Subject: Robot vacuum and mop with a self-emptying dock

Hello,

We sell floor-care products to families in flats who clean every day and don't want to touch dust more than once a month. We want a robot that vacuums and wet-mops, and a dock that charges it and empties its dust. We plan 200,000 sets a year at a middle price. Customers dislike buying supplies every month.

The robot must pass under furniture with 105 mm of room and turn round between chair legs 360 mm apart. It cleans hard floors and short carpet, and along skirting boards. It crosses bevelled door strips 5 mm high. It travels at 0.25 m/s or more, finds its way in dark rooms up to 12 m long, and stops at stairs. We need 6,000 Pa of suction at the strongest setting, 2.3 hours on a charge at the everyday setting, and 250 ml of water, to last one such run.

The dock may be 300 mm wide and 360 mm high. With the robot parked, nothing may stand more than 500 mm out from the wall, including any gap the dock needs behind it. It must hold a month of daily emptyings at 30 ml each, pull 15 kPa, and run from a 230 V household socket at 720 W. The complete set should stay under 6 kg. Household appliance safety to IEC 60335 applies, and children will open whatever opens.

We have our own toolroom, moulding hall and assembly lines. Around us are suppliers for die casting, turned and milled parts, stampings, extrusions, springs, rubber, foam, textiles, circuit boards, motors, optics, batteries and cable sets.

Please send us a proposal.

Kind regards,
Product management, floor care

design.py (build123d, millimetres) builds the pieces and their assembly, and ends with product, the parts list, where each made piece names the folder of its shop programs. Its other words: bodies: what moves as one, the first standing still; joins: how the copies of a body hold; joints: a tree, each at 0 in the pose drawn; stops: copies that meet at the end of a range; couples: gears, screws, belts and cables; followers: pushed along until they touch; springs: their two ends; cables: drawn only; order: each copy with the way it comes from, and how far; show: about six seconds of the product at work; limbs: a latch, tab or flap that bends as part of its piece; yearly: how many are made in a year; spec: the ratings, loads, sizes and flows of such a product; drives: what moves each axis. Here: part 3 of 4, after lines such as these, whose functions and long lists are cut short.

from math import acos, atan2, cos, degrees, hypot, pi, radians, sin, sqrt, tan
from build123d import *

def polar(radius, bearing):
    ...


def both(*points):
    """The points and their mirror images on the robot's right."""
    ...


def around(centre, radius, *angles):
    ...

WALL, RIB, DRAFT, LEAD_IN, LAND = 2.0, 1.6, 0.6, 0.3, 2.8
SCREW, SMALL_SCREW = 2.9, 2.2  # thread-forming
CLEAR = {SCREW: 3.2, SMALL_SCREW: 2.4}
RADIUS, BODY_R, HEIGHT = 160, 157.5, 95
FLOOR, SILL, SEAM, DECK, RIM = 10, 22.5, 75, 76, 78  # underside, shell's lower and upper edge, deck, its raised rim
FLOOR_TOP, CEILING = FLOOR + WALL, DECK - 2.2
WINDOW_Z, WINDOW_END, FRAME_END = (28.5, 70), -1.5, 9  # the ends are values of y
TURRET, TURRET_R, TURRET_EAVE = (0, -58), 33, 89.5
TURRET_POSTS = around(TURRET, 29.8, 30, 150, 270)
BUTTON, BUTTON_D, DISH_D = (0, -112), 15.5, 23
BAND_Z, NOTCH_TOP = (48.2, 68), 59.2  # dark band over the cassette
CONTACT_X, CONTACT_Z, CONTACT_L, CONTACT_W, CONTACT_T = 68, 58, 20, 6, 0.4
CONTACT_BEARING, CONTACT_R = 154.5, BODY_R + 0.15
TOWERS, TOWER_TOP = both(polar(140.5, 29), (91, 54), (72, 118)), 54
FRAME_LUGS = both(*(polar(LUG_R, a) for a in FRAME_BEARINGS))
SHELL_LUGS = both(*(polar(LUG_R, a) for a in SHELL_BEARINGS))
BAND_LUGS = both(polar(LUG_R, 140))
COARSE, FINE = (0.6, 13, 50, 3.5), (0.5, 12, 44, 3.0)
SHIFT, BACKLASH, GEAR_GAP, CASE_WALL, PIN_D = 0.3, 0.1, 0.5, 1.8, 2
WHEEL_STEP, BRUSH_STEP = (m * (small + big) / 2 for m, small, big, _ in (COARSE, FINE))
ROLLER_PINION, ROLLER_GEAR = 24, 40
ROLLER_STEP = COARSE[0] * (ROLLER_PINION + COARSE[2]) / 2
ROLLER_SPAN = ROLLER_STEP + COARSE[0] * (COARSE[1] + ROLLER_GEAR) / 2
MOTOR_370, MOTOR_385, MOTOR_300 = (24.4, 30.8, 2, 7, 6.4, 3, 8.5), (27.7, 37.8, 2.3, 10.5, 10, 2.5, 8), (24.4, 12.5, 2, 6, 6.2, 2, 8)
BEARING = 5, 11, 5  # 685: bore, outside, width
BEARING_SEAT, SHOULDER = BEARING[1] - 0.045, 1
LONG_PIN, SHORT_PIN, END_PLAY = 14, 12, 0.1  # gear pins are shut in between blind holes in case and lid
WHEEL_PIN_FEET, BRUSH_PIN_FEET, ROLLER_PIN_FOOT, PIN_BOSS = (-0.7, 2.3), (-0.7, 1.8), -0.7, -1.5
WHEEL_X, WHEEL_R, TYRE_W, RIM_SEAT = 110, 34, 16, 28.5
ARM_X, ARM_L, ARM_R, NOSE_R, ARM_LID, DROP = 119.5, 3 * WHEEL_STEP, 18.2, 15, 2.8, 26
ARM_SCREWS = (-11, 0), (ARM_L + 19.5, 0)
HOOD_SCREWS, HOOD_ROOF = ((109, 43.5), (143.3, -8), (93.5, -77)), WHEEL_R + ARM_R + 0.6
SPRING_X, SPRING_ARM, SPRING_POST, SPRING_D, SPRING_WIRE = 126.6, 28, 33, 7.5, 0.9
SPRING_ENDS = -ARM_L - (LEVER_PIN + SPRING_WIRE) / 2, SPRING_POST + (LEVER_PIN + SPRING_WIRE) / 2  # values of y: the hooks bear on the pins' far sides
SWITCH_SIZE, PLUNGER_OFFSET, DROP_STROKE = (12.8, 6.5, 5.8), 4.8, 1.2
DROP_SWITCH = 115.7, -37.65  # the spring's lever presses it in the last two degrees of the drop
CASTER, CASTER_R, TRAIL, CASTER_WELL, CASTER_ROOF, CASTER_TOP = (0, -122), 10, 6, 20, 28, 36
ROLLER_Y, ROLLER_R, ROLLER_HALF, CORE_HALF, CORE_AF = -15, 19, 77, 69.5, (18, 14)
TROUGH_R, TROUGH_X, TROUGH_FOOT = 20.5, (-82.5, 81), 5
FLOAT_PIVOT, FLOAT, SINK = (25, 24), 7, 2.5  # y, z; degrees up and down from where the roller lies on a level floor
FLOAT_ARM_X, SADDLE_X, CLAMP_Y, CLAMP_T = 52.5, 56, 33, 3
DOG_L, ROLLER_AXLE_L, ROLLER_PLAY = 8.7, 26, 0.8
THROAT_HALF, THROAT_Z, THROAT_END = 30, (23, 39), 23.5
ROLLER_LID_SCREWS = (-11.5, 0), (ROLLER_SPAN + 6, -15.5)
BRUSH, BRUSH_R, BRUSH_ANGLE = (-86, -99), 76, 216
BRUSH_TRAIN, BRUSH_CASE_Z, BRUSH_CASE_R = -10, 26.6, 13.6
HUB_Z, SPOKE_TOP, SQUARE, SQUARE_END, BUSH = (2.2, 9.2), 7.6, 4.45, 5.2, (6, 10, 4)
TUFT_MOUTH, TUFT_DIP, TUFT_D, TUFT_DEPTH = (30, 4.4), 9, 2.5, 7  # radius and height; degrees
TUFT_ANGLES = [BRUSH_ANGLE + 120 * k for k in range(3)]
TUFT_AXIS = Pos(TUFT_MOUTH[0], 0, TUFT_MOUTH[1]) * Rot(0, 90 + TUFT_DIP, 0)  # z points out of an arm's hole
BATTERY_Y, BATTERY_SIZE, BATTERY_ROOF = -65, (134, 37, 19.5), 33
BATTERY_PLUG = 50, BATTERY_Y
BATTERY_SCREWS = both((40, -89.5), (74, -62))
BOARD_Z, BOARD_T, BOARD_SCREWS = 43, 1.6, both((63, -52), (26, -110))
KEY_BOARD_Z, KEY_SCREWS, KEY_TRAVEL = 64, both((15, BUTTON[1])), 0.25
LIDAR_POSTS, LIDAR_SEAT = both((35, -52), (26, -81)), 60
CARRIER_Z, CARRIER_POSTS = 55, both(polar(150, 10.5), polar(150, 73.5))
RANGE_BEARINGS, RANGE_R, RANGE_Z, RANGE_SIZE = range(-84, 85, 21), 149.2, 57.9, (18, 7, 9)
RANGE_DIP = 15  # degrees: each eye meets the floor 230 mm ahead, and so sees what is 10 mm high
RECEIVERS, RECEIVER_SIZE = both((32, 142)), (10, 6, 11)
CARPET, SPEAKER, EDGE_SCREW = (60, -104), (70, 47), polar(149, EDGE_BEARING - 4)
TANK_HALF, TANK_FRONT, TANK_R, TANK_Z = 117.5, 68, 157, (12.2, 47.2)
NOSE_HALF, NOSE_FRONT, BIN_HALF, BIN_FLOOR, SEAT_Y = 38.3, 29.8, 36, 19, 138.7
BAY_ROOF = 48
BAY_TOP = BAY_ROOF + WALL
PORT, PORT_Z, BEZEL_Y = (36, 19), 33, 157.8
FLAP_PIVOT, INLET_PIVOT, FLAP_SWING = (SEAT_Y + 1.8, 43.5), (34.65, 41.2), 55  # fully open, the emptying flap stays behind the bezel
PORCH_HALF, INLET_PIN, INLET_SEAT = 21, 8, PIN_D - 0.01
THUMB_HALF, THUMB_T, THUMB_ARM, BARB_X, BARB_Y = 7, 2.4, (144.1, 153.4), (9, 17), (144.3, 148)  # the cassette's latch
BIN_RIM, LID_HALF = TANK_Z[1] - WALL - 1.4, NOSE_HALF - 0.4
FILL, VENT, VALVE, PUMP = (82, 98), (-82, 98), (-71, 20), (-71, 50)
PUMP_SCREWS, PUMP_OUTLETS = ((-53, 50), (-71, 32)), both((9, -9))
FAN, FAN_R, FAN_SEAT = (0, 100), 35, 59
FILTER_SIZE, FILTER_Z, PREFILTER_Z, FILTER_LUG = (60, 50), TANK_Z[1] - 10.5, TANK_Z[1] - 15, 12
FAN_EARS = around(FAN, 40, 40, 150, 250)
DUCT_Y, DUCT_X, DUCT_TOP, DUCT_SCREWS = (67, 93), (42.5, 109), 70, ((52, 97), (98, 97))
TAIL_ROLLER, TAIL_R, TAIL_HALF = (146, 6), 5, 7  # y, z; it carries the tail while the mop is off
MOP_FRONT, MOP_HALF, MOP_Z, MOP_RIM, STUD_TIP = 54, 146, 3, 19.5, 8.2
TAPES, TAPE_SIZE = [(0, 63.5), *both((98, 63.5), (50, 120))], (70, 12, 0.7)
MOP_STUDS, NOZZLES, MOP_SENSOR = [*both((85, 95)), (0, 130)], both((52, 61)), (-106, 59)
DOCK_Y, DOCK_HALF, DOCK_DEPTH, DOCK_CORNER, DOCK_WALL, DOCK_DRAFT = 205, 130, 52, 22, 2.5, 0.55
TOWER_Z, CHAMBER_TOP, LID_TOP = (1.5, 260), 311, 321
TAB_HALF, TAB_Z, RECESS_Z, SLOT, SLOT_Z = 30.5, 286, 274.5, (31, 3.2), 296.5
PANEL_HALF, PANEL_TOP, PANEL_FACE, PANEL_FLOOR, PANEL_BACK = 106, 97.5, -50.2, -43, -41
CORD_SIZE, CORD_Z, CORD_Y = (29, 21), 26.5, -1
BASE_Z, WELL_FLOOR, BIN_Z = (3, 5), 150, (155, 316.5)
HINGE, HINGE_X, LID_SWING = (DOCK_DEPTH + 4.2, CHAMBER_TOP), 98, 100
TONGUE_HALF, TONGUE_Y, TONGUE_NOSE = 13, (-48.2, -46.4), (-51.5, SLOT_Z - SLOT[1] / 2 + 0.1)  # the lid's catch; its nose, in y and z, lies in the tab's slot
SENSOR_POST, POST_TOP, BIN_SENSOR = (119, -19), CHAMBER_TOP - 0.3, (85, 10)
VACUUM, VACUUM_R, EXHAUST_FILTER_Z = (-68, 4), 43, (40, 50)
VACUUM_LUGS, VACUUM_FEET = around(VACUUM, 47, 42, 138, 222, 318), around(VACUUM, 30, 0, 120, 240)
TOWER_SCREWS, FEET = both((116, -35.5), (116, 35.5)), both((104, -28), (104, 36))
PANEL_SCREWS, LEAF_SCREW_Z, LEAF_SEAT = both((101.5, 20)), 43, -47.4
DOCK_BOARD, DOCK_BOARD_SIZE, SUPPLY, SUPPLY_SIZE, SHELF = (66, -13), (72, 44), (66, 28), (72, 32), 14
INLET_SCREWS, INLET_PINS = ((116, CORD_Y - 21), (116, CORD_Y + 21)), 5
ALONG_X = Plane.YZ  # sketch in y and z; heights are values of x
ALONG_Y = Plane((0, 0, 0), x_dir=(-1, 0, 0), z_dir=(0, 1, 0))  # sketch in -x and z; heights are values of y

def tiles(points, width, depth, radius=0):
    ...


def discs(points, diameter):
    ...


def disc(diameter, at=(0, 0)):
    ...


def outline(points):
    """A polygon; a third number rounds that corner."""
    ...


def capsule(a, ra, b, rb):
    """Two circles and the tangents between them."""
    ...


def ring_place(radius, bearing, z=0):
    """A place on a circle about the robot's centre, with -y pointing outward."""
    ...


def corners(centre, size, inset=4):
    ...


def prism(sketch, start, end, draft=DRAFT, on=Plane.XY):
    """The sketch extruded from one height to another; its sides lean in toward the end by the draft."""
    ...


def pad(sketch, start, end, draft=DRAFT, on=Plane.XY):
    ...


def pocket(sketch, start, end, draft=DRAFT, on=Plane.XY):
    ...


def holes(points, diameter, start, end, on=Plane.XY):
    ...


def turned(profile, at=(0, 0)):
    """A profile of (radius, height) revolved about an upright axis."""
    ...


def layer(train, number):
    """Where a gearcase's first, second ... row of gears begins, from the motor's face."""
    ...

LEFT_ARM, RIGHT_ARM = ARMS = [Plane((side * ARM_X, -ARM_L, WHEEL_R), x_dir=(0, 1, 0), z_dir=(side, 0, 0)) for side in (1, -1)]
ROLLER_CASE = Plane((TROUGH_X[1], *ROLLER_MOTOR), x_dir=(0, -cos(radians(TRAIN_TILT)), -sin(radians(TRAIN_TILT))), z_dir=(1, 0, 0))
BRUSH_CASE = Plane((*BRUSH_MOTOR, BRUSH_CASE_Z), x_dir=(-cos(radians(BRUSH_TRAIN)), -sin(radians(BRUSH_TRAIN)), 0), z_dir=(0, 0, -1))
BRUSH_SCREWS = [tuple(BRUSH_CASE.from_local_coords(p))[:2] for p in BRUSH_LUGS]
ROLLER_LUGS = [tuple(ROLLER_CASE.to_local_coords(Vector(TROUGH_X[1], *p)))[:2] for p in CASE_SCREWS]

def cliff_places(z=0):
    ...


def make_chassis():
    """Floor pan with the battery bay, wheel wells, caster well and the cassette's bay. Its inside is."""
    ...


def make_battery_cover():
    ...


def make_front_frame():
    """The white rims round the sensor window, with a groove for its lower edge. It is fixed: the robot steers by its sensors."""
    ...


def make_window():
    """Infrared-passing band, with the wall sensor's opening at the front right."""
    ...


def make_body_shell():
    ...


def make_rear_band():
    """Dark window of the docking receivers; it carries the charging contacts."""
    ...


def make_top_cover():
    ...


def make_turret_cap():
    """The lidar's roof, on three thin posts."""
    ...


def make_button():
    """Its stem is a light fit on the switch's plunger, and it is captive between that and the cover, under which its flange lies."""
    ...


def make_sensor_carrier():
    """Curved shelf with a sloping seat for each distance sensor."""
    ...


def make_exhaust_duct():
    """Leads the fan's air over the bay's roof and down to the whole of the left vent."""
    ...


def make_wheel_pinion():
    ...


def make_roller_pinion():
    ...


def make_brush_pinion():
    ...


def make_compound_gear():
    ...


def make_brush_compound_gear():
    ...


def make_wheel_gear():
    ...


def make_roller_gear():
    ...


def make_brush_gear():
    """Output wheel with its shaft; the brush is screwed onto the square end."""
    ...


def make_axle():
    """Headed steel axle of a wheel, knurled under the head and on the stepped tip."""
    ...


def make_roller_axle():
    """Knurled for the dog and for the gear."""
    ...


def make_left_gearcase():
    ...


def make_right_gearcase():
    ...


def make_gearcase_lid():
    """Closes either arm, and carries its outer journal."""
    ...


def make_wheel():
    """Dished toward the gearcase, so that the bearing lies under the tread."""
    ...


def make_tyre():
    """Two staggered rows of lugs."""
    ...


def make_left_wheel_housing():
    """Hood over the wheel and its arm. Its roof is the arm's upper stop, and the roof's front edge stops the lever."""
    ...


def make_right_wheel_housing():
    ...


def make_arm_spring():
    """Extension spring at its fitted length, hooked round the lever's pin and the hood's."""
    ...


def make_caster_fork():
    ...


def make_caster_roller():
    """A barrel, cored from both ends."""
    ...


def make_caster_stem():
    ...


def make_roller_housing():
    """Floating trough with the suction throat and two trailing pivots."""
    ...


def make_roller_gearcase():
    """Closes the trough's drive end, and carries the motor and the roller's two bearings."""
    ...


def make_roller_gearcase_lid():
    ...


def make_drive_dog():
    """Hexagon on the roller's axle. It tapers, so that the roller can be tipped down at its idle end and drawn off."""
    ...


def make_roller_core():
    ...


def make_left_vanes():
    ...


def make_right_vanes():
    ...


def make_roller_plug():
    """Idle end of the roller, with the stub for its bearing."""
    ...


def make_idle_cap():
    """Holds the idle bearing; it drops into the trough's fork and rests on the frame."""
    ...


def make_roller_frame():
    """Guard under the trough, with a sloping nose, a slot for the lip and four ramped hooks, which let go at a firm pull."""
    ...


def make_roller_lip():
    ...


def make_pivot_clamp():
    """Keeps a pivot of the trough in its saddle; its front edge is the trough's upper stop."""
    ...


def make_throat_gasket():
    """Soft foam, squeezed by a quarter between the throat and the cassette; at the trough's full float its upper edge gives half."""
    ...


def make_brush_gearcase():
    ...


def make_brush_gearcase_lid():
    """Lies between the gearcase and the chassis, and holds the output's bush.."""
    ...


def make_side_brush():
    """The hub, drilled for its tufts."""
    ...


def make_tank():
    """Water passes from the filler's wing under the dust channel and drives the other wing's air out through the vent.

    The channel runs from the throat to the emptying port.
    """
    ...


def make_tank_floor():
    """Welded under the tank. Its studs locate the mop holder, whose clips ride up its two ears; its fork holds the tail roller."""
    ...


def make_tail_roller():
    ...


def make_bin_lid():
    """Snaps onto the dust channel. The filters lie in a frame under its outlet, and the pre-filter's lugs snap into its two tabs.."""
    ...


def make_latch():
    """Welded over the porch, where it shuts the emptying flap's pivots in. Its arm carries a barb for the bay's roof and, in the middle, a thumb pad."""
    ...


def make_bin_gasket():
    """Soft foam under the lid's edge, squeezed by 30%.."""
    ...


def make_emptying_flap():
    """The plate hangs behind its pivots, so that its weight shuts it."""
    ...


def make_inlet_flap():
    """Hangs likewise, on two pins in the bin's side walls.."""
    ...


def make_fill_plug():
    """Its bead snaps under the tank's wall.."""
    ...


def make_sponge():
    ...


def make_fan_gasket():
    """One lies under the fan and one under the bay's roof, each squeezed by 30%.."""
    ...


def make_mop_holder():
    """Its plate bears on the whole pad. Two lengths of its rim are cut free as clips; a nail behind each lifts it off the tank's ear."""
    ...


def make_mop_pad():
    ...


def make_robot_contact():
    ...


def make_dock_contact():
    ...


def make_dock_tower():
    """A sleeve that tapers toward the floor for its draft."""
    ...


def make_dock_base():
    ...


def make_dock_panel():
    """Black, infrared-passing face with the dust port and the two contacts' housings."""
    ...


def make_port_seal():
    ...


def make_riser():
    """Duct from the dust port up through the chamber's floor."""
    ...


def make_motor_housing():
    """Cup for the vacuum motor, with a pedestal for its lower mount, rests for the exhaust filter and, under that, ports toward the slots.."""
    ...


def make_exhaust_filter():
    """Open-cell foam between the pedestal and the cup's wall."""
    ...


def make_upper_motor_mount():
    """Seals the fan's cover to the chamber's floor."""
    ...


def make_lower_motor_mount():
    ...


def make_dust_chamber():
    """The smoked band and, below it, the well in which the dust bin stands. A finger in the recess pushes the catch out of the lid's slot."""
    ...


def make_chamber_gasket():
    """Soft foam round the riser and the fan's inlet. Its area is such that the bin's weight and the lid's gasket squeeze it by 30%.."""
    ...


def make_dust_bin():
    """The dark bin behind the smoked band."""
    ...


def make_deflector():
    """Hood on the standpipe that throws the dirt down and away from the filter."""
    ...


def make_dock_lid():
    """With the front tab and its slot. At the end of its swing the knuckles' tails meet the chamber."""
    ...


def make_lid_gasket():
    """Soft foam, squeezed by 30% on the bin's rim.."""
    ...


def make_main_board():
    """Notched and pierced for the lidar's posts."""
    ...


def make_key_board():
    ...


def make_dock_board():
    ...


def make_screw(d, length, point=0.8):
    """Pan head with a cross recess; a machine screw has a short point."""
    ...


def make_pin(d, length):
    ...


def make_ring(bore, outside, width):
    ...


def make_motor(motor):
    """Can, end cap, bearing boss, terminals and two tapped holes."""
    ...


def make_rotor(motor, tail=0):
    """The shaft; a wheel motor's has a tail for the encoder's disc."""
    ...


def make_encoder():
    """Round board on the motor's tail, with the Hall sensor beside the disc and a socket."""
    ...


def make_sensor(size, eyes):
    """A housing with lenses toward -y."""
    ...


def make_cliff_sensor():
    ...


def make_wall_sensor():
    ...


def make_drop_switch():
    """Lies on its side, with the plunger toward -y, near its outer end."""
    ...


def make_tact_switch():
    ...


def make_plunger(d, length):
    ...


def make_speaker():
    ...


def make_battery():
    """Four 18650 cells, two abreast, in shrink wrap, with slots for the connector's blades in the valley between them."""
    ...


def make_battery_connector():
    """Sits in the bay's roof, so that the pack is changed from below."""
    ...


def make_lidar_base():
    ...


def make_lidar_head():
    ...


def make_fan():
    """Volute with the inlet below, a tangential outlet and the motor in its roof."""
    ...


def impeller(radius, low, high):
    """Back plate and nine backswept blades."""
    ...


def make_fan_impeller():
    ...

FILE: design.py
def make_pump():
    """Peristaltic head under its motor, with the inlet spigot toward the tank and an outlet for each nozzle."""
    ears = [(x - PUMP[0], y - PUMP[1]) for x, y in PUMP_SCREWS]
    with BuildPart() as pump:
        pad(tiles([(0, 0)], 26, 26, 6), 13, 28, 0)
        pad(disc(20), 28, 48, 0)
        for ear in ears:
            pad(capsule((0, 0), 6, ear, 3.6), SILL, SILL + WALL, 0)
        holes(ears, CLEAR[SCREW], 20, 30)
        pad(disc(4, (0, VALVE[1])) - disc(2, (0, VALVE[1])), 12, TANK_FRONT - PUMP[1] + 8, 0, ALONG_Y)
        pad(discs(PUMP_OUTLETS, 3.2) - discs(PUMP_OUTLETS, 1.6), 28, 34, 0)
        pad(tiles(both((6, 0)), 0.5, 2), 48, 50, 0)
    return pump.part


def make_tank_valve():
    with BuildPart() as valve:
        add(turned([(1.8, -0.6), (4.6, -0.6), (4.6, 0), (3.7, 0), (3.7, 2.1), (4.1, 2.6), (2.6, 6.5), (1.8, 6.5)]))
    return valve.part


def make_hepa_filter():
    """Pleats in a frame."""
    width, depth = FILTER_SIZE
    with BuildPart() as cartridge:
        pad(tiles([(0, 0)], width - 1.8, depth - 1.8), 0, 7, 0)
        pocket(tiles([(4 * k, 0) for k in range(-6, 7)], 2.6, depth - 6), 0, 6, 8)
    return cartridge.part


def make_hepa_seal():
    """Round the filter's frame; the lid's pocket squeezes it by a fifth."""
    width, depth = FILTER_SIZE
    with BuildPart() as seal:
        pad(tiles([(0, 0)], width + 0.55, depth + 0.55) - tiles([(0, 0)], width - 1.8, depth - 1.8), 2, 5, 0)
    return seal.part


def make_prefilter():
    """Mesh in a frame, with a barbed lug at each end."""
    width, depth = FILTER_SIZE
    tip = width / 2 + 0.75
    with BuildPart() as mesh:
        pad(tiles([(0, 0)], width - 0.1, depth - 0.1), 0, 1.5, 0)
        pad(outline([(-tip, 0), (tip, 0), (tip, 0.4), (tip - 0.8, 1.5), (0.8 - tip, 1.5), (-tip, 0.4)]), -FILTER_LUG / 2, FILTER_LUG / 2, 0, ALONG_Y)
        pocket(tiles(corners((0, 0), FILTER_SIZE, 14), width / 2 - 4, depth / 2 - 7), 0, 1.2, 0)
    return mesh.part


def make_tape():
    with BuildPart() as tape:
        pad(tiles([(0, 0)], *TAPE_SIZE[:2]), 0, TAPE_SIZE[2], 0)
    return tape.part

def make_bristle_tuft():
    """Its fused root is glued into the hub."""
    r, z = TUFT_MOUTH
    side = outline([(r + 1, z + 0.9), (58, 0.9, 80), (BRUSH_R, 0.9), (BRUSH_R, 0), (56, 0, 80), (r + 1, z - 1.2)])
    with BuildPart() as tuft:
        with BuildSketch() as bundles:
            for k in range(-3, 4):
                add(capsule((r, 0.2 * k), 0.5, (BRUSH_R - 0.5 - 0.05 * k * k, 1.9 * k), 0.45))
        add(prism(bundles.sketch, -1, 8, 0)[0] & Plane.XZ * prism(side, -10, 10, 0)[0])
        add(TUFT_AXIS * turned([(0, 2), (TUFT_D / 2 - 0.04, 2), (TUFT_D / 2 - 0.04, -TUFT_DEPTH), (0, -TUFT_DEPTH)]))
    return tuft.part


def make_vacuum_motor():
    """Fan cover, field stack, brush holders and rear bearing boss."""
    with BuildPart() as motor:
        add(turned([(4.03, 48), (12, 48), (12, 60), (26, 64), (26, 76), (35, 76), (35, 112), (39, 116), (39, 146, 1), (17, 146), (17, 144.5),
                    (37.5, 144.5), (37.5, 126), (4.03, 126), (4.03, 114), (20, 114), (20, 66), (4.03, 66)]))
        pad(tiles([(0, 30), (0, -30)], 12, 14), 64, 74, 0)
        holes(around((0, 0), 29, *range(30, 360, 60)), 7, 75, 127)
    return motor.part


def make_vacuum_rotor():
    with BuildPart() as rotor:
        add(turned([(0, 50), (4, 50), (4, 66.2), (12, 66.2), (12, 78), (19.5, 78), (19.5, 113.8), (4, 113.8), (4, 132), (0, 132)]))
        impeller(35, 142, 128)
    return rotor.part


def make_dock_filter():
    """Sixty pleats, 8 deep, with a closed top."""
    with BuildPart() as cartridge:
        pad(outline([around((0, 0), 34.3 - 8 * (k % 2), 3 * k)[0] for k in range(120)]), 10, 126, 0)
        pad(disc(70), 0, 10, 0)
        pad(disc(70), 126, 130, 0)
        holes([(0, 0)], 50.6, 0, 127)
        holes([(0, 0)], 57, 0, 8)
    return cartridge.part


def make_supply():
    with BuildPart() as supply:
        pad(tiles([(0, 0)], *SUPPLY_SIZE), 0, BOARD_T, 0)
        pad(tiles([(0, 0)], 22, 20) + tiles(both((31, 0)), 6, 10), BOARD_T, 12, 0)
        pad(tiles([(0, 0)], 18, 20) + discs([(20, 6), (-19, 6), (-19, -6)], 10), BOARD_T, 22, 0)
        holes(corners((0, 0), SUPPLY_SIZE), CLEAR[SCREW], -1, 3)
    return supply.part


def make_inlet():
    """IEC 60320 C10 inlet, 6 A, for a class II cord; its two blades stand in a recess behind the tower's opening."""
    pins = [(CORD_Y + side * INLET_PINS, CORD_Z) for side in (1, -1)]
    with BuildPart() as inlet:
        pad(tiles([(CORD_Y, CORD_Z)], CORD_SIZE[0] + 4, CORD_SIZE[1] + 4), 106, DOCK_HALF - 5.2, 0, ALONG_X)
        pad(tiles([(CORD_Y, CORD_Z + 16.5)], 27, 8), 106, DOCK_HALF - 5.2, 0, ALONG_X)  # fuse drawer
        pad(tiles([(116, CORD_Y)], 9, 50, 2), SHELF, SHELF + WALL, 0)
        pocket(tiles([(CORD_Y, CORD_Z)], 21.5, 15.5, 2), 108, 127, 0, ALONG_X)
        pad(tiles(pins, 2, 4), 103, 120, 0, ALONG_X)
        holes(INLET_SCREWS, CLEAR[SCREW], 0, 20)
    return inlet.part


def make_foot():
    with BuildPart() as foot:
        pad(disc(10), 0, -3, 15)
    return foot.part


# ---------------------------------------------------------------- Places

DOCK = Pos(0, DOCK_Y, 0)
LEFTWARD, RIGHTWARD = (Plane((0, ROLLER_Y, ROLLER_R), x_dir=(0, side, 0), z_dir=(side, 0, 0)) for side in (1, -1))
BEARING_SEATS = [arm * Pos(ARM_L, 0, -BEARING[2]) for arm in ARMS] + [ROLLER_CASE * Pos(ROLLER_SPAN, 0, z) for z in (SHOULDER - BEARING[2], -2 * BEARING[2])] + [RIGHTWARD * Pos(0, 0, CORE_HALF + 3)]
CONTACT_PLACES = [Plane((*polar(CONTACT_R, a), CONTACT_Z), x_dir=(*polar(1, a + turn), 0), z_dir=(*polar(1, a), 0))
                  for a, turn in ((CONTACT_BEARING, 90), (-CONTACT_BEARING, -90))]
LEAF_PLACES = [Plane((x, DOCK_Y + LEAF_SEAT + 0.3, LEAF_SCREW_Z), x_dir=(0, 0, 1), z_dir=(0, -1, 0)) for x in (CONTACT_X, -CONTACT_X)]
SWITCH_PLACES = [Pos(x, y, HOOD_ROOF + WALL + SWITCH_SIZE[2] / 2) * Rot(0, turn, 0) for (x, y), turn in zip(both(DROP_SWITCH), (0, 180))]
PLUNGER_PLACES = [place * Pos(PLUNGER_OFFSET, -SWITCH_SIZE[1] / 2 - 1.5, 0) * ALONG_Y.location for place in SWITCH_PLACES]
RANGE_PLACES = [ring_place(RANGE_R, a, RANGE_Z) * Rot(RANGE_DIP, 0, 0) for a in RANGE_BEARINGS]
FLIP = Rot(180, 0, 0)


def above(points, z, frame=Pos()):
    """Screws driven downward, their heads on the height z."""
    return [frame * Pos(x, y, z) for x, y in points]


def below(points, z, frame=Pos()):
    return [place * FLIP for place in above(points, z, frame)]


def motor_screws(motor, frame):
    return above([(0, motor[6]), (0, -motor[6])], CASE_WALL, frame)


# Screws by what they hold: places, and the way from which they are driven
TOP, BOTTOM, LEFT, RIGHT, FRONT, REAR = (0, 0, 1), (0, 0, -1), (1, 0, 0), (-1, 0, 0), (0, -1, 0), (0, 1, 0)
SCREWS = {
    "frame": above(FRAME_LUGS, SILL + WALL),
    "shell": above(SHELL_LUGS, SILL + WALL),
    "wheel housings": above(both(*HOOD_SCREWS), WHEEL_R + WALL),
    "pivot clamps": above(both((SADDLE_X, CLAMP_Y)), FLOAT_PIVOT[1] + 3.15 + CLAMP_T),
    "brush drive": above(BRUSH_SCREWS, BRUSH_CASE_Z),
    "wall sensor": above([EDGE_SCREW], WINDOW_Z[0] + WALL),
    "pump": above(PUMP_SCREWS, SILL + WALL),
    "fan and duct": above(FAN_EARS + list(DUCT_SCREWS), FAN_SEAT + WALL),
    "rear band": above(BAND_LUGS, BAND_Z[1]),
    "main board": above(BOARD_SCREWS, BOARD_Z + BOARD_T),
    "carrier": above(CARRIER_POSTS, CARRIER_Z + WALL),
    "lidar": above(LIDAR_POSTS, LIDAR_SEAT + WALL),
    "top cover": below(TOWERS, TOWER_TOP - WALL),
    "dock panel": above(PANEL_SCREWS, PANEL_BACK + 2.45, DOCK * ALONG_Y.location),
    "motor housing": below(VACUUM_FEET, BASE_Z[0], DOCK),
    "dock boards": above(corners(DOCK_BOARD, DOCK_BOARD_SIZE) + corners(SUPPLY, SUPPLY_SIZE), SHELF + BOARD_T, DOCK),
    "inlet": above(INLET_SCREWS, SHELF + WALL, DOCK),
    "tower": below(TOWER_SCREWS, BASE_Z[0], DOCK),
    "chamber": above(VACUUM_LUGS, WELL_FLOOR + 2.2, DOCK),
}
SMALL_SCREWS = {
    "left arm": above(ARM_SCREWS, layer(COARSE, 3) + ARM_LID - 1.8, LEFT_ARM),
    "right arm": above(ARM_SCREWS, layer(COARSE, 3) + ARM_LID - 1.8, RIGHT_ARM),
    "roller lid": above(ROLLER_LID_SCREWS, layer(COARSE, 2) + CASE_WALL, ROLLER_CASE),
    "roller gearcase": above(ROLLER_LUGS, CASE_WALL, ROLLER_CASE),
    "side brush": below([BRUSH], SQUARE_END - 1.2),
    "key board": below(KEY_SCREWS, KEY_BOARD_Z),
    "battery cover": below(BATTERY_SCREWS, FLOOR - 1.8),
    "dock contacts": [place * FLIP for place in LEAF_PLACES],
}

if __name__ == "__main__":
    screw, small_screw = make_screw(SCREW, 9.5), make_screw(SMALL_SCREW, 6.5)
    gearcase_lid, wheel, tyre, wheel_gear, wheel_pinion = make_gearcase_lid(), make_wheel(), make_tyre(), make_wheel_gear(), make_wheel_pinion()
    gear, brush_gear, axle, long_pin, short_pin = make_compound_gear(), make_brush_compound_gear(), make_axle(), make_pin(PIN_D, LONG_PIN), make_pin(PIN_D, SHORT_PIN)
    wheel_motor, wheel_rotor, encoder = make_motor(MOTOR_370), make_rotor(MOTOR_370, 5), make_encoder()
    inner_ring, outer_ring = make_ring(BEARING[0], 6.9, BEARING[2]), make_ring(7.3, BEARING[1], BEARING[2])
    range_sensor, cliff_sensor, receiver = make_sensor(RANGE_SIZE, (-4.5, 4.5)), make_cliff_sensor(), make_sensor(RECEIVER_SIZE, [0])
    m3, m25, m2, magnet = make_screw(3, 5, 0.12), make_screw(2.5, 5, 0.12), make_screw(2, 4, 0.12), make_pin(6, 3)
    assembly = Compound(children=[
        DOCK * make_dock_base(),  # Dock base-1
        DOCK * make_dock_tower(),  # Dock tower-1
        DOCK * make_dock_panel(),  # Dock panel-1
        DOCK * ALONG_Y.location * Pos(0, PORT_Z, PANEL_FLOOR) * make_port_seal(),  # Port seal-1
        *[place * make_dock_contact() for place in LEAF_PLACES],  # Dock contact
        DOCK * Pos(0, PANEL_BACK + 2.4, 68) * make_sensor((16, 5, 10), (-4, 4)),  # Beacon-1
        DOCK * make_riser(),  # Riser-1
        DOCK * make_motor_housing(),  # Motor housing-1
        DOCK * Pos(*VACUUM, EXHAUST_FILTER_Z[0]) * make_exhaust_filter(),  # Exhaust filter-1
        DOCK * Pos(*VACUUM, 44) * make_lower_motor_mount(),  # Lower motor mount-1
        DOCK * Pos(*VACUUM) * make_vacuum_motor(),  # Vacuum motor-1
        DOCK * Pos(*VACUUM) * make_vacuum_rotor(),  # Vacuum rotor-1
        DOCK * Pos(*VACUUM, WELL_FLOOR) * make_upper_motor_mount(),  # Upper motor mount-1
        DOCK * Pos(*DOCK_BOARD, SHELF) * make_dock_board(),  # Dock board-1
        DOCK * Pos(*SUPPLY, SHELF) * make_supply(),  # Power supply-1
        DOCK * make_inlet(),  # Mains inlet-1
        *[place * make_foot() for place in above(FEET, BASE_Z[0], DOCK)],  # Foot
        DOCK * make_dust_chamber(),  # Dust chamber-1
        DOCK * Pos(0, 0, WELL_FLOOR + 2.2) * make_chamber_gasket(),  # Chamber gasket-1
        DOCK * make_dust_bin(),  # Dust bin-1
        DOCK * make_deflector(),  # Deflector-1
        DOCK * Pos(*VACUUM, BIN_Z[0] + WALL) * make_dock_filter(),  # Dock filter-1
        DOCK * Pos(*VACUUM, BIN_Z[0] + WALL) * make_ring(49, 57, 8),  # Filter collar-1
        DOCK * Pos(*VACUUM, BIN_Z[0] + WALL + 10) * make_ring(69, 70, 116),  # Filter shroud-1
        DOCK * make_dock_lid(),  # Dock lid-1
        DOCK * Pos(0, 0, LID_TOP - 5.4) * make_lid_gasket(),  # Lid gasket-1
        *[DOCK * ALONG_X.location * Pos(*HINGE, x) * make_pin(3, 18) for x in (HINGE_X - 10, -HINGE_X - 8)],  # Hinge pin
        *[place * magnet for place in above([SENSOR_POST], CHAMBER_TOP, DOCK) + above([BIN_SENSOR], BIN_Z[0], DOCK)],  # Magnet
        DOCK * Pos(*SENSOR_POST, POST_TOP - 4.5) * make_pin(6, 3),  # Lid sensor-1
        DOCK * Pos(*BIN_SENSOR, WELL_FLOOR) * make_pin(6, 3),  # Bin sensor-1

        make_chassis(),  # Chassis-1
        make_front_frame(),  # Front frame-1
        make_window(),  # Window-1
        make_body_shell(),  # Body shell-1
        make_rear_band(),  # Rear band-1
        *[place * make_robot_contact() for place in CONTACT_PLACES],  # Robot contact
        make_top_cover(),  # Top cover-1
        make_turret_cap(),  # Turret cap-1
        Pos(*BUTTON) * make_button(),  # Button-1
        Pos(0, 0, KEY_BOARD_Z) * make_key_board(),  # Key board-1
        Pos(*BUTTON, KEY_BOARD_Z + BOARD_T) * make_tact_switch(),  # Key switch-1
        Pos(*BUTTON, KEY_BOARD_Z + BOARD_T + 2 + KEY_TRAVEL) * make_plunger(3.5, 3 - KEY_TRAVEL),  # Key plunger-1
        Pos(0, 0, BOARD_Z) * make_main_board(),  # Main board-1
        Pos(0, BATTERY_Y, BATTERY_ROOF - BATTERY_SIZE[2]) * make_battery(),  # Battery-1
        Pos(*BATTERY_PLUG, BATTERY_ROOF) * make_battery_connector(),  # Battery connector-1
        make_battery_cover(),  # Battery cover-1
        make_lidar_base(),  # Lidar base-1
        Pos(*TURRET) * make_lidar_head(),  # Lidar head-1
        make_sensor_carrier(),  # Sensor carrier-1
        *[place * range_sensor for place in RANGE_PLACES],  # Distance sensor
        *[place * cliff_sensor for place in cliff_places(FLOOR + 1.2)],  # Cliff sensor
        *[place * Rot(0, 0, 180) * receiver for place in above(RECEIVERS, BAY_TOP)],  # Dock receiver
        Pos(0, 0, WINDOW_Z[0]) * make_wall_sensor(),  # Wall sensor-1
        Pos(*CARPET, FLOOR + 1.2) * make_pin(13.9, 10),  # Carpet sensor-1
        Pos(*MOP_SENSOR, FLOOR_TOP) * make_pin(6, 3),  # Mop sensor-1
        Pos(*SPEAKER, FLOOR_TOP) * make_speaker(),  # Speaker-1
        Pos(*FAN) * make_fan(),  # Fan-1
        Pos(*FAN) * make_fan_impeller(),  # Fan impeller-1
        *[Pos(*FAN, z) * make_fan_gasket() for z in (BAY_TOP, BAY_ROOF - 1.4)],  # Fan gasket
        make_exhaust_duct(),  # Exhaust duct-1
        Pos(*PUMP) * make_pump(),  # Pump-1

        make_left_wheel_housing(),  # Left wheel housing-1
        make_right_wheel_housing(),  # Right wheel housing-1
        LEFT_ARM * make_left_gearcase(),  # Left gearcase-1
        RIGHT_ARM * make_right_gearcase(),  # Right gearcase-1
        *[arm * gearcase_lid for arm in ARMS],  # Gearcase lid
        *[arm * wheel_motor for arm in ARMS],  # Wheel motor
        *[arm * wheel_rotor for arm in ARMS],  # Wheel rotor
        *[arm * Pos(0, 0, -MOTOR_370[1]) * encoder for arm in ARMS],  # Encoder
        *[arm * Pos(0, 0, -MOTOR_370[1] - 5) * make_ring(MOTOR_370[2] - 0.04, 14, 2.5) for arm in ARMS],  # Encoder disc
        *[place * m3 for arm in ARMS for place in motor_screws(MOTOR_370, arm)],  # Wheel motor screw
        *[arm * Pos(0, 0, layer(COARSE, 0)) * wheel_pinion for arm in ARMS],  # Wheel pinion
        *[arm * Pos((k + 1) * WHEEL_STEP, 0, layer(COARSE, k)) * gear for arm in ARMS for k in (0, 1)],  # Compound gear
        *[arm * Pos((k + 1) * WHEEL_STEP, 0, WHEEL_PIN_FEET[k]) * long_pin for arm in ARMS for k in (0, 1)],  # Gear pin
        *[arm * Pos(ARM_L, 0, layer(COARSE, 2)) * wheel_gear for arm in ARMS],  # Wheel gear
        *[arm * Pos(ARM_L, 0, WHEEL_X - ARM_X - 5.5) * axle for arm in ARMS],  # Axle
        *[arm * Pos(ARM_L, 0, WHEEL_X - ARM_X) * wheel for arm in ARMS],  # Wheel
        *[arm * Pos(ARM_L, 0, WHEEL_X - ARM_X) * tyre for arm in ARMS],  # Tyre
        *[ALONG_Y * Pos(-x, WHEEL_R + SPRING_ARM, SPRING_ENDS[0]) * Rot(0, 0, 90) * make_arm_spring() for x in (SPRING_X, -SPRING_X)],  # Arm spring
        *[place * make_drop_switch() for place in SWITCH_PLACES],  # Drop switch
        *[place * make_plunger(2, 4.7) for place in PLUNGER_PLACES],  # Drop plunger
        *[place * inner_ring for place in BEARING_SEATS],  # Bearing inner ring
        *[place * outer_ring for place in BEARING_SEATS],  # Bearing outer ring

        Pos(*CASTER) * make_caster_fork(),  # Caster fork-1
        Pos(*CASTER, CASTER_TOP + 0.1) * make_caster_stem(),  # Caster stem-1
        ALONG_X * Pos(CASTER[1] + TRAIL, CASTER_R, 0) * make_caster_roller(),  # Caster roller-1
        ALONG_X * Pos(CASTER[1] + TRAIL, CASTER_R, -10) * make_pin(3, 20),  # Caster pin-1

        make_roller_housing(),  # Roller housing-1
        *[place * make_pivot_clamp() for place in above(both((SADDLE_X, CLAMP_Y)), FLOAT_PIVOT[1] + 3.15)],  # Pivot clamp
        ALONG_Y * Pos(0, sum(THROAT_Z) / 2, THROAT_END) * make_throat_gasket(),  # Throat gasket-1
        ROLLER_CASE * make_roller_gearcase(),  # Roller gearcase-1
        ROLLER_CASE * make_roller_gearcase_lid(),  # Roller gearcase lid-1
        ROLLER_CASE * make_motor(MOTOR_385),  # Roller motor-1
        ROLLER_CASE * make_rotor(MOTOR_385),  # Roller rotor-1
        *[place * m25 for place in motor_screws(MOTOR_385, ROLLER_CASE)],  # Roller motor screw
        ROLLER_CASE * Pos(0, 0, layer(COARSE, 1)) * make_roller_pinion(),  # Roller pinion-1
        ROLLER_CASE * Pos(ROLLER_STEP, 0, layer(COARSE, 1) + COARSE[3]) * FLIP * gear,  # Compound gear-5
        ROLLER_CASE * Pos(ROLLER_STEP, 0, ROLLER_PIN_FOOT) * long_pin,  # Roller gear pin-1
        ROLLER_CASE * Pos(ROLLER_SPAN, 0, layer(COARSE, 0)) * make_roller_gear(),  # Roller gear-1
        LEFTWARD * Pos(0, 0, CORE_HALF - DOG_L) * make_roller_axle(),  # Roller axle-1
        LEFTWARD * Pos(0, 0, CORE_HALF - DOG_L) * make_drive_dog(),  # Drive dog-1
        LEFTWARD * make_roller_core(),  # Roller core-1
        LEFTWARD * make_left_vanes(),  # Left vanes-1
        RIGHTWARD * make_right_vanes(),  # Right vanes-1
        RIGHTWARD * Pos(0, 0, CORE_HALF) * make_roller_plug(),  # Roller plug-1
        RIGHTWARD * Pos(0, 0, CORE_HALF + 3) * make_idle_cap(),  # Idle cap-1
        make_roller_frame(),  # Roller frame-1
        ALONG_Y * Pos(0, (TROUGH_FOOT + 0.3) / 2, ROLLER_Y + 16.95) * make_roller_lip(),  # Roller lip-1

        BRUSH_CASE * make_brush_gearcase(),  # Brush gearcase-1
        BRUSH_CASE * make_brush_gearcase_lid(),  # Brush gearcase lid-1
        BRUSH_CASE * make_motor(MOTOR_300),  # Brush motor-1
        BRUSH_CASE * make_rotor(MOTOR_300),  # Brush rotor-1
        *[place * m2 for place in motor_screws(MOTOR_300, BRUSH_CASE)],  # Brush motor screw
        BRUSH_CASE * Pos(0, 0, layer(FINE, 0)) * make_brush_pinion(),  # Brush pinion-1
        *[BRUSH_CASE * Pos((k + 1) * BRUSH_STEP, 0, layer(FINE, k)) * brush_gear for k in (0, 1)],  # Brush compound gear
        *[BRUSH_CASE * Pos((k + 1) * BRUSH_STEP, 0, BRUSH_PIN_FEET[k]) * short_pin for k in (0, 1)],  # Brush gear pin
        BRUSH_CASE * Pos(3 * BRUSH_STEP, 0, layer(FINE, 2)) * make_brush_gear(),  # Brush gear-1
        BRUSH_CASE * Pos(3 * BRUSH_STEP, 0, layer(FINE, 3)) * make_ring(*BUSH),  # Brush bush-1
        Pos(*BRUSH) * make_side_brush(),  # Side brush-1
        *[Pos(*BRUSH) * Rot(0, 0, angle) * make_bristle_tuft() for angle in TUFT_ANGLES],  # Bristle tuft

        make_tank(),  # Tank-1
        make_tank_floor(),  # Tank floor-1
        make_latch(),  # Latch-1
        make_bin_lid(),  # Bin lid-1
        Pos(0, 0, TANK_Z[1] - WALL - 2) * make_bin_gasket(),  # Bin gasket-1
        Pos(0, *FLAP_PIVOT) * Rot(90, 0, 0) * make_emptying_flap(),  # Emptying flap-1
        Pos(0, *INLET_PIVOT) * Rot(90, 0, 0) * make_inlet_flap(),  # Inlet flap-1
        *[ALONG_X * Pos(*INLET_PIVOT, x) * make_pin(PIN_D, INLET_PIN) for x in (NOSE_HALF - 0.3 - INLET_PIN, 0.3 - NOSE_HALF)],  # Flap pin
        Pos(*FILL, TANK_Z[1] - WALL) * make_fill_plug(),  # Fill plug-1
        Pos(*VENT, TANK_Z[1] - 0.5) * make_plunger(12.7, 0.3),  # Tank vent-1
        ALONG_Y * Pos(-VALVE[0], VALVE[1], TANK_FRONT + 0.06) * make_tank_valve(),  # Tank valve-1
        Pos(*FAN, FILTER_Z) * make_hepa_filter(),  # HEPA filter-1
        Pos(*FAN, FILTER_Z) * make_hepa_seal(),  # HEPA seal-1
        Pos(*FAN, FILTER_Z - 3) * make_sponge(),  # Sponge-1
        Pos(*FAN, PREFILTER_Z) * make_prefilter(),  # Pre-filter-1
        ALONG_X * Pos(*TAIL_ROLLER) * make_tail_roller(),  # Tail roller-1
        ALONG_X * Pos(*TAIL_ROLLER, -10) * make_pin(3, 20),  # Tail pin-1
        make_mop_holder(),  # Mop holder-1
        *[place * make_tape() for place in above(TAPES, MOP_Z + TAPE_SIZE[2])],  # Hook tape
        *[place * make_tape() for place in above(TAPES, MOP_Z)],  # Loop tape
        Pos(*MOP_SENSOR, MOP_Z + 3.2) * magnet,  # Mop magnet-1
        make_mop_pad(),  # Mop pad-1

        *[place * screw for places in SCREWS.values() for place in places],  # Screw
        *[place * small_screw for places in SMALL_SCREWS.values() for place in places],  # Small screw
        *[place * make_screw(SMALL_SCREW, 9.5) for place in below(TURRET_POSTS, CEILING)],  # Turret screw
    ])


# ---------------------------------------------------------------- The product

WHITE, BLACK, GREY, IVORY, SMOKE, GLOSS = "#f4f4f6 plastic", "#1c1c1e plastic", "#77797c plastic", "#ece8dc plastic", "#29282a translucent plastic", "#0b0b0c plastic"

MADE = {
    ("ABS", WHITE): ["Front frame", "Body shell", "Top cover", "Turret cap", "Button", "Dock lid"],
    ("ABS V0", WHITE): ["Dock tower", "Dock base"],
    ("ABS", BLACK): ["Chassis", "Battery cover", "Sensor carrier", "Exhaust duct", "Left wheel housing", "Right wheel housing", "Wheel", "Roller housing",
                     "Roller core", "Pivot clamp", "Mop holder", "Emptying flap", "Inlet flap", "Side brush", "Dust bin", "Deflector"],
    ("ABS", GREY): ["Left gearcase", "Right gearcase", "Roller gearcase", "Brush gearcase lid", "Roller gearcase lid", "Roller frame", "Idle cap"],
    ("PC", GLOSS): ["Window", "Rear band", "Dock panel"],
    ("PC", SMOKE): ["Dust chamber", "Tank", "Tank floor", "Latch", "Bin lid"],
    ("PP V0", BLACK): ["Motor housing"],
    ("ABS V0", BLACK): ["Riser"],
    ("acetal (POM)", IVORY): ["Compound gear", "Brush compound gear", "Drive dog", "Roller plug", "Caster roller", "Tail roller"],
    ("acetal (POM)", GREY): ["Gearcase lid", "Brush gearcase"],
    ("PA6", IVORY): ["Wheel pinion", "Roller pinion", "Brush pinion", "Wheel gear", "Roller gear", "Brush gear"],
    ("PA6", BLACK): ["Caster fork"],
    ("TPU", "black rubber"): ["Tyre"],
    ("silicone", "grey rubber"): ["Left vanes", "Right vanes", "Fill plug", "Roller lip"],
    ("rubber EPDM", "black rubber"): ["Upper motor mount", "Lower motor mount"],
    ("foam", "black rubber"): ["Port seal", "Throat gasket", "Fan gasket", "Bin gasket", "Chamber gasket", "Lid gasket", "Sponge", "Exhaust filter"],
    ("fabric", "#3fa9dc fabric"): ["Mop pad"],
    ("phosphor bronze", "nickel"): ["Robot contact", "Dock contact"],
    ("cold-heading steel C10C", "zinc steel"): ["Axle", "Roller axle", "Caster stem"],
    ("spring steel", "steel"): ["Arm spring"],
    ("FR4", "green"): ["Main board", "Key board", "Dock board"],
}
pieces = {name: {"folder": name.lower().replace(" ", "_"), "material": material, "finish": finish} for (material, finish), names in MADE.items() for name in names}
pieces["Dock contact"]["flexible"] = True


def unit(name, material, finish, grams, **more):
    return {"bought": name, "material": material, "finish": finish, "grams": grams, **more}


def motor_pieces(role, name, motor, grams):
    threads = [{"male": False, "d": motor[5], "pitch": {2: 0.4, 2.5: 0.45, 3: 0.5}[motor[5]], "from": [0, y, 0], "to": [0, y, -4]} for y in (motor[6], -motor[6])]
    return {f"{role} motor": unit(name, "steel", "zinc steel", grams, threads=threads), f"{role} rotor": unit(name, "steel", "steel", 0.3),
            f"{role} motor screw": {"bought": f"ISO7045 M{motor[5]}x{4 if motor[5] == 2 else 5}"}}  # precoated with thread lock


LIDAR = "time-of-flight lidar 360 deg, 15 m, 5 V 1.5 W, with brushless motor, ball bearing and optical encoder"
BLOWER = "brushless DC motor 14.4 V 45 W, 33000 rpm, with centrifugal fan of 6000 Pa, driver, ball bearings and speed signal"
KEY, MICROSWITCH = "tact switch 6 x 6 x 5, with return spring", "subminiature microswitch 13 x 6, 1 A, with return spring"
HEPA, TAPE = "pleated HEPA filter 60 x 50 x 7, with rubber edge seal", "hook and loop tape 70 x 12, hooks self-adhesive, loops to sew on"
CARTRIDGE = "pleated filter cartridge 70 x 130, 0.11 m2, with mesh shroud and rubber collar"
VACUUM_MOTOR = "vacuum motor 230 V 700 W with fan and thermal cut-out, double insulated"
pieces |= {
    **motor_pieces("Wheel", "brushed DC motor 370, 14.4 V 4 W, 6000 rpm, with knurled shaft and tail", MOTOR_370, 52),
    **motor_pieces("Roller", "brushed DC motor 385, 14.4 V 12 W, 9500 rpm, with knurled shaft", MOTOR_385, 72),
    **motor_pieces("Brush", "brushed DC motor 300, 14.4 V 1 W, 8000 rpm, with knurled shaft", MOTOR_300, 22),
    "Encoder": unit("Hall encoder for a 370 motor, 3.3 V", "FR4", "green", 2),
    "Encoder disc": unit("eight-pole magnet disc 14 x 2.5, bore 2", "PA6", BLACK, 1.2),
    "Lidar base": unit(LIDAR, "PC", BLACK, 50), "Lidar head": unit(LIDAR, "PC", GLOSS, 30),
    "Fan": unit(BLOWER, "PBT-GF30", IVORY, 125), "Fan impeller": unit(BLOWER, "PBT-GF30", BLACK, 25),
    "Vacuum motor": unit(VACUUM_MOTOR, "steel", "zinc steel", 640), "Vacuum rotor": unit(VACUUM_MOTOR, "steel", "copper", 290),
    "Pump": unit("peristaltic water pump 5 V 1 W, 0.5 to 3 ml/min", "PA6", IVORY, 32),
    "Tank valve": unit("silicone cross-slit valve in a grommet for a 7 mm hole", "silicone", "grey rubber", 0.2),
    "Battery": unit("lithium-ion battery pack 14.4 V 3200 mAh, 4 x 18650, with protection board and thermistor", "PVC", "#2a62b8 plastic", 205),
    "Battery connector": unit("three-pole blade connector for a battery pack, 10 A", "PA6", BLACK, 1.5),
    "Speaker": unit("loudspeaker 28 mm, 8 ohm 1 W", "steel", "zinc steel", 6),
    "Distance sensor": unit("infrared triangulating distance sensor 3.3 V", "PC", GLOSS, 3),
    "Cliff sensor": unit("infrared cliff sensor 3.3 V", "PC", GLOSS, 3),
    "Wall sensor": unit("infrared wall sensor 3.3 V", "PC", GLOSS, 2),
    "Carpet sensor": unit("ultrasonic carpet sensor 3.3 V, 300 kHz", "aluminium", "aluminium", 4),
    "Dock receiver": unit("infrared receiver 38 kHz, 3.3 V", "PC", GLOSS, 1),
    "Beacon": unit("infrared beacon 940 nm, 5 V 0.1 W", "PC", GLOSS, 2),
    **dict.fromkeys(("Lid sensor", "Bin sensor"), unit("Hall sensor 5 V", "PA6", BLACK, 0.2)),
    "Mop sensor": unit("Hall sensor 3.3 V", "PA6", BLACK, 0.2),
    "Drop switch": unit(MICROSWITCH, "PA6", BLACK, 0.8), "Drop plunger": unit(MICROSWITCH, "PA6", IVORY, 0.02),
    "Key switch": unit(KEY, "PA6", BLACK, 0.2), "Key plunger": unit(KEY, "PA6", BLACK, 0.03),
    "Power supply": unit("open frame power supply 230 V to 19 V, 1 A, 19 W, class II", "FR4", "green", 70),
    "Mains inlet": unit("IEC 60320 C10 appliance inlet 250 V 6 A, with 5 A slow fuse", "PA6 V0", BLACK, 14),
    "HEPA filter": unit(HEPA, "paper", "white", 8), "HEPA seal": unit(HEPA, "rubber EPDM", "black rubber", 0.8),
    "Pre-filter": unit("mesh pre-filter 60 x 50, with snap lugs", "PA6", GREY, 3),
    "Tank vent": unit("self-adhesive vent 12.7 mm, a breathing membrane on polyester film, watertight to 0.1 bar", "PET", "white", 0.05),
    "Bristle tuft": unit("tuft of nylon bristles 2.5 x 54, fused at the root", "PA6", BLACK, 0.3, flexible=True),
    "Dock filter": unit(CARTRIDGE, "paper", "white", 70), "Filter shroud": unit(CARTRIDGE, "PA6", GREY, 6), "Filter collar": unit(CARTRIDGE, "rubber EPDM", "black rubber", 6),
    "Hook tape": unit(TAPE, "PA6", BLACK, 0.3), "Loop tape": unit(TAPE, "fabric", "white fabric", 0.3),
    "Hinge pin": unit("half-length grooved pin ISO 8745, 3 x 18", "steel", "zinc steel", 1),
    "Tail pin": unit("knurled pin 3 x 20 for plastics, knurl 3 long at one end", "stainless steel", "steel", 1.1),
    "Flap pin": unit("knurled pin 2 x 8 for plastics, knurl 2 long at one end", "stainless steel", "steel", 0.2),
    **dict.fromkeys(("Magnet", "Mop magnet"), unit("neodymium magnet N42, 6 x 3", "steel", "nickel", 0.64)),
    "Brush bush": unit("sintered bronze bush 6 x 10 x 4", "sintered bronze", "bronze", 1.3),
    **{name: {"bought": size} for name, size in {
        "Screw": "TAPPING 2.9x9.5", "Small screw": "TAPPING 2.2x6.5", "Turret screw": "TAPPING 2.2x9.5",
        "Bearing inner ring": "BEARING 685", "Bearing outer ring": "BEARING 685",
        "Gear pin": "ISO2338 2x14", "Brush gear pin": "ISO2338 2x12", "Roller gear pin": "ISO2338 2x14", "Caster pin": "ISO2338 3x20",
        "Foot": "FOOT 10x3"}.items()},
}


def copies(name, *numbers):
    return [f"{name}-{n}" for n in numbers]


def ones(*names):
    return [f"{name}-1" for name in names]


def screws(*uses):
    """The copies of the screws that hold these things."""
    found = []
    for name, table in (("Screw", SCREWS), ("Small screw", SMALL_SCREWS)):
        owners = [use for use, places in table.items() for _ in places]
        found += [f"{name}-{k}" for k, use in enumerate(owners, 1) if use in uses]
    return found


def put(what, way=None, travel=60):
    return {"put": [what] if isinstance(what, str) else what, **({"from": way, "travel": travel} if way else {})}


def hinge(name, on, at, axis, **more):
    return {"name": name, "type": "hinge", "on": on, "moves": name, "at": list(at), "axis": list(axis), **more}


def mesh(follower, driver, ratio, *between):
    return {"follows": follower, "drive": driver, "ratio": -ratio, "between": list(between)}


def bearing(n):
    return [f"Bearing inner ring-{n}", f"Bearing outer ring-{n}"]


RANGE_SENSORS, CLIFF_SENSORS = copies("Distance sensor", *range(1, 10)), copies("Cliff sensor", 1, 2, 3, 4)
HOOK_TAPES, LOOP_TAPES = (copies(name, *range(1, len(TAPES) + 1)) for name in ("Hook tape", "Loop tape"))
TUFTS, TURRET_SCREWS, FLAP_PINS = copies("Bristle tuft", 1, 2, 3), copies("Turret screw", 1, 2, 3), copies("Flap pin", 1, 2)
DOCK_FEET, FLOOR_PARTS = copies("Foot", 1, 2, 3, 4), ones("Carpet sensor", "Mop sensor", "Speaker")
FLOOR_PARTS += CLIFF_SENSORS + copies("Dock receiver", 1, 2)
DOCK_FILTER = ones("Dock filter", "Filter shroud", "Filter collar")
bodies = {
    "dock": [],
    "lid": ones("Dock lid", "Lid gasket", "Magnet"),
    "dust bin": ones("Dust bin", "Deflector") + DOCK_FILTER + ["Magnet-2"],
    "dock fan": ["Vacuum rotor-1"],
    "robot": ones("Chassis", "Front frame", "Window", "Body shell", "Rear band", "Top cover", "Turret cap", "Key board", "Key switch", "Main board",
                  "Battery", "Battery connector", "Battery cover", "Lidar base", "Sensor carrier", "Wall sensor", "Carpet sensor", "Mop sensor", "Speaker", "Fan", "Exhaust duct", "Pump",
                  "Left wheel housing", "Right wheel housing", "Brush gearcase", "Brush gearcase lid", "Brush motor", "Brush bush")
             + [f"{name}-{n}" for n in (1, 2) for name in ("Robot contact", "Dock receiver", "Fan gasket", "Arm spring", "Drop switch", "Pivot clamp",
                                                           "Brush motor screw", "Brush gear pin")]
             + RANGE_SENSORS + CLIFF_SENSORS + TURRET_SCREWS
             + screws("frame", "shell", "wheel housings", "pivot clamps", "brush drive", "wall sensor", "pump", "fan and duct", "rear band", "main board",
                      "carrier", "lidar", "top cover", "key board", "battery cover"),
    "button": ones("Button", "Key plunger"),
    "lidar": ["Lidar head-1"],
    "fan": ["Fan impeller-1"],
    "caster": ones("Caster fork", "Caster stem", "Caster pin"),
    "caster roller": ["Caster roller-1"],
    "roller housing": ones("Roller housing", "Throat gasket", "Roller gearcase", "Roller gearcase lid", "Roller motor", "Roller gear pin", "Idle cap", "Roller frame", "Roller lip")
                      + copies("Roller motor screw", 1, 2) + copies("Bearing outer ring", 3, 4, 5) + screws("roller lid", "roller gearcase"),
    "roller": ones("Roller gear", "Drive dog", "Roller core", "Left vanes", "Right vanes", "Roller plug") + ["Roller axle-1"] + copies("Bearing inner ring", 3, 4, 5),
    "roller idler": ["Compound gear-5"],
    "roller rotor": ones("Roller rotor", "Roller pinion"),
    "side brush": ones("Brush gear", "Side brush") + TUFTS + screws("side brush"),
    "brush gear 2": ["Brush compound gear-2"],
    "brush gear 1": ["Brush compound gear-1"],
    "brush rotor": ones("Brush rotor", "Brush pinion"),
    "cassette": ones("Tank", "Tank floor", "Latch", "Bin lid", "Bin gasket", "Fill plug", "Tank vent", "Tank valve", "HEPA filter", "HEPA seal", "Sponge", "Pre-filter",
                     "Tail pin", "Mop holder", "Mop magnet", "Mop pad") + FLAP_PINS + HOOK_TAPES + LOOP_TAPES,
    "tail roller": ["Tail roller-1"],
    "flap": ["Emptying flap-1"],
    "inlet flap": ["Inlet flap-1"],
}
TONGUE_SWING, LATCH_SWING = 5, 3.2
limbs = [
    {"name": "latch", "of": "Latch-1", "box": [[0.5 - BARB_X[1], THUMB_ARM[0] - 0.5, BIN_RIM], [BARB_X[1] + 0.4, RADIUS, BAY_TOP + 2]],
     "at": [0.5 - BARB_X[1], BARB_Y[1], TANK_Z[1] - THUMB_T / 2], "axis": REAR, "range": [0, LATCH_SWING]},
    {"name": "lid catch", "of": "Dust chamber-1", "box": [[-TONGUE_HALF - 1, -DOCK_DEPTH, RECESS_Z + 0.5], [TONGUE_HALF + 1, TONGUE_Y[1] + 1, CHAMBER_TOP - 5]],
     "at": [0, DOCK_Y + sum(TONGUE_Y) / 2, RECESS_Z + 0.5], "axis": RIGHT, "range": [0, TONGUE_SWING]},
]
joints = [
    # Nothing joins the robot to the dock: it runs free on its wheels
    {"name": "travel", "type": "turn-slide", "on": "dock", "moves": "robot", "at": [0, 0, 0], "axis": FRONT, "about": TOP, "comes_out": True,
     "range": {"slide": [0, 400], "turn": [-180, 180]}, "after": {"travel.slide": 200}},
    hinge("lid", "dock", (0, DOCK_Y + HINGE[0], HINGE[1]), RIGHT, range=[0, LID_SWING], after={"lid catch": TONGUE_SWING}, holds_by=ones("Dock lid", "Dust chamber")),
    {"name": "dust bin", "type": "slide", "on": "dock", "moves": "dust bin", "at": [0, DOCK_Y, BIN_Z[0]], "axis": TOP, "range": [0, 170], "comes_out": True,
     "holds_by": "hand", "after": {"lid": LID_SWING}},
    hinge("dock fan", "dock", (VACUUM[0], DOCK_Y + VACUUM[1], 100), TOP),
    {"name": "button", "type": "slide", "on": "robot", "moves": "button", "at": [*BUTTON, CEILING], "axis": BOTTOM, "range": [0, KEY_TRAVEL],
     "holds_by": ones("Key switch", "Key plunger")},
    hinge("lidar", "robot", (*TURRET, 65), TOP),
    hinge("fan", "robot", (*FAN, 66), TOP),
    hinge("caster", "robot", (*CASTER, CASTER_ROOF + 4), TOP),
    hinge("caster roller", "caster", (0, CASTER[1] + TRAIL, CASTER_R), LEFT),
    hinge("roller housing", "robot", (0, *FLOAT_PIVOT), RIGHT, range=[-SINK, FLOAT], lifted=True),
    hinge("roller", "roller housing", (0, ROLLER_Y, ROLLER_R), LEFT),
    hinge("roller idler", "roller housing", ROLLER_CASE.from_local_coords((ROLLER_STEP, 0, 6)), LEFT),
    hinge("roller rotor", "roller housing", ROLLER_CASE.origin, LEFT),
    *(hinge(name, "robot", BRUSH_CASE.from_local_coords((k * BRUSH_STEP, 0, 6)), TOP) for k, name in enumerate(("brush rotor", "brush gear 1", "brush gear 2", "side brush"))),
    {"name": "cassette", "type": "slide", "on": "robot", "moves": "cassette", "at": [0, TANK_FRONT, TANK_Z[0]], "axis": REAR, "range": [0, 130], "comes_out": True,
     "after": {"travel.slide": 200, "latch": LATCH_SWING}, "holds_by": ones("Latch", "Chassis")},
    hinge("tail roller", "cassette", (0, *TAIL_ROLLER), LEFT),
    # Air opens each flap as far as the stream needs, and its weight shuts it; no stop ends the swing
    hinge("flap", "cassette", (0, *FLAP_PIVOT), LEFT, range=[0, FLAP_SWING], holds_by="load"),
    hinge("inlet flap", "cassette", (0, *INLET_PIVOT), LEFT, range=[0, FLAP_SWING], holds_by="load"),
]
stops = [
    {"joint": "lid", "at": 0, "between": ["Dock lid-1", "Dust chamber-1"]}, {"joint": "lid", "at": LID_SWING, "between": ["Dock lid-1", "Dust chamber-1"]},
    {"joint": "roller housing", "at": -SINK, "between": ["Roller housing-1", "Chassis-1"]}, {"joint": "roller housing", "at": FLOAT, "between": ["Roller housing-1", "Pivot clamp-1"]},
    {"joint": "cassette", "at": 0, "between": ["Tank-1", "Chassis-1"]}, {"joint": "flap", "at": 0, "between": ["Emptying flap-1", "Tank-1"]},
    {"joint": "inlet flap", "at": 0, "between": ["Inlet flap-1", "Tank-1"]},
    {"joint": "button", "at": KEY_TRAVEL, "between": ["Key plunger-1", "Key switch-1"]},
]
STAGE, FINE_STAGE = COARSE[2] / COARSE[1], FINE[2] / FINE[1]
couples = [
    mesh("roller idler", "roller", ROLLER_GEAR / COARSE[1], "Compound gear-5", "Roller gear-1"),
    mesh("roller rotor", "roller idler", COARSE[2] / ROLLER_PINION, "Roller pinion-1", "Compound gear-5"),
    mesh("brush gear 2", "side brush", FINE_STAGE, "Brush compound gear-2", "Brush gear-1"),
    mesh("brush gear 1", "brush gear 2", FINE_STAGE, "Brush compound gear-1", "Brush compound gear-2"),
    mesh("brush rotor", "brush gear 1", FINE_STAGE, "Brush pinion-1", "Brush compound gear-1"),
]
drives = [
    {"joint": "roller", "by": ones("Roller motor", "Roller rotor"), "rated": 0.045, "peak": 0.25, "speed": 7800},
    {"joint": "side brush", "by": ones("Brush motor", "Brush rotor"), "rated": 0.03, "peak": 0.12, "speed": 900},
    {"joint": "lidar", "by": ones("Lidar base", "Lidar head"), "rated": 0.004, "peak": 0.008, "speed": 2160},
    {"joint": "fan", "by": ones("Fan", "Fan impeller"), "rated": 0.01, "peak": 0.013, "speed": 198000},
    {"joint": "dock fan", "by": ones("Vacuum motor", "Vacuum rotor"), "rated": 0.15, "peak": 0.4, "speed": 180000},
]
PRESSED = {  # soft pieces are stretched or pushed on; the fill plug and the filters come off by hand
    "Rear band-1": copies("Robot contact", 1, 2),
    "Caster fork-1": ones("Caster stem", "Caster pin"),
    "Roller gearcase-1": copies("Bearing outer ring", 3, 4) + ["Roller gear pin-1"],
    "Roller axle-1": ones("Roller gear", "Drive dog") + copies("Bearing inner ring", 3, 4),
    "Roller core-1": ones("Left vanes", "Right vanes", "Roller plug"),
    "Roller plug-1": ["Bearing inner ring-5"], "Idle cap-1": ["Bearing outer ring-5"], "Roller frame-1": ["Roller lip-1"],
    "Roller rotor-1": ["Roller pinion-1"], "Brush rotor-1": ["Brush pinion-1"],
    "Brush gearcase-1": copies("Brush gear pin", 1, 2), "Brush gearcase lid-1": ["Brush bush-1"],
    "Tank-1": ones("Fill plug", "Tank valve") + FLAP_PINS, "Tank floor-1": ["Tail pin-1"], "Bin lid-1": ones("HEPA seal", "Sponge"),
    "Dust chamber-1": copies("Hinge pin", 1, 2), "Dust bin-1": ["Filter collar-1"], "Motor housing-1": ["Exhaust filter-1"], "Key plunger-1": ["Button-1"],
}
GLUED = {  # gaskets, tapes and feet are self-adhesive; sensors take a dab of hot melt, and magnets and tufts epoxy
    "Chassis-1": copies("Fan gasket", 1, 2) + FLOOR_PARTS + ["Battery connector-1"], "Sensor carrier-1": RANGE_SENSORS, "Roller housing-1": ["Throat gasket-1"],
    "Mop holder-1": HOOK_TAPES + ["Mop magnet-1"], "Tank-1": ["Tank vent-1"], "Bin lid-1": ["Bin gasket-1"], "Side brush-1": TUFTS,
    "Dock panel-1": ones("Port seal", "Beacon", "Riser"), "Dock base-1": DOCK_FEET, "Dust chamber-1": ones("Chamber gasket", "Lid sensor", "Bin sensor"),
    "Dock lid-1": ones("Magnet", "Lid gasket"), "Dust bin-1": ["Deflector-1", "Magnet-2"],
}
joins = [[piece, host, how] for how, table in (("press", PRESSED), ("glue", GLUED)) for host, held in table.items() for piece in held]
joins += [["Key switch-1", "Key board-1", "solder"], ["Roller frame-1", "Roller housing-1", "snap"], ["Bin lid-1", "Tank-1", "snap"]]
joins += [["Pre-filter-1", "Bin lid-1", "snap"], ["Mop holder-1", "Tank floor-1", "snap"], *([tape, "Mop pad-1", "sew"] for tape in LOOP_TAPES)]
joins += [[piece, "Tank-1", "weld"] for piece in ones("Tank floor", "Latch")]  # ultrasonic; the energy directors melt away and aren't drawn
springs, followers, order = [], [], []
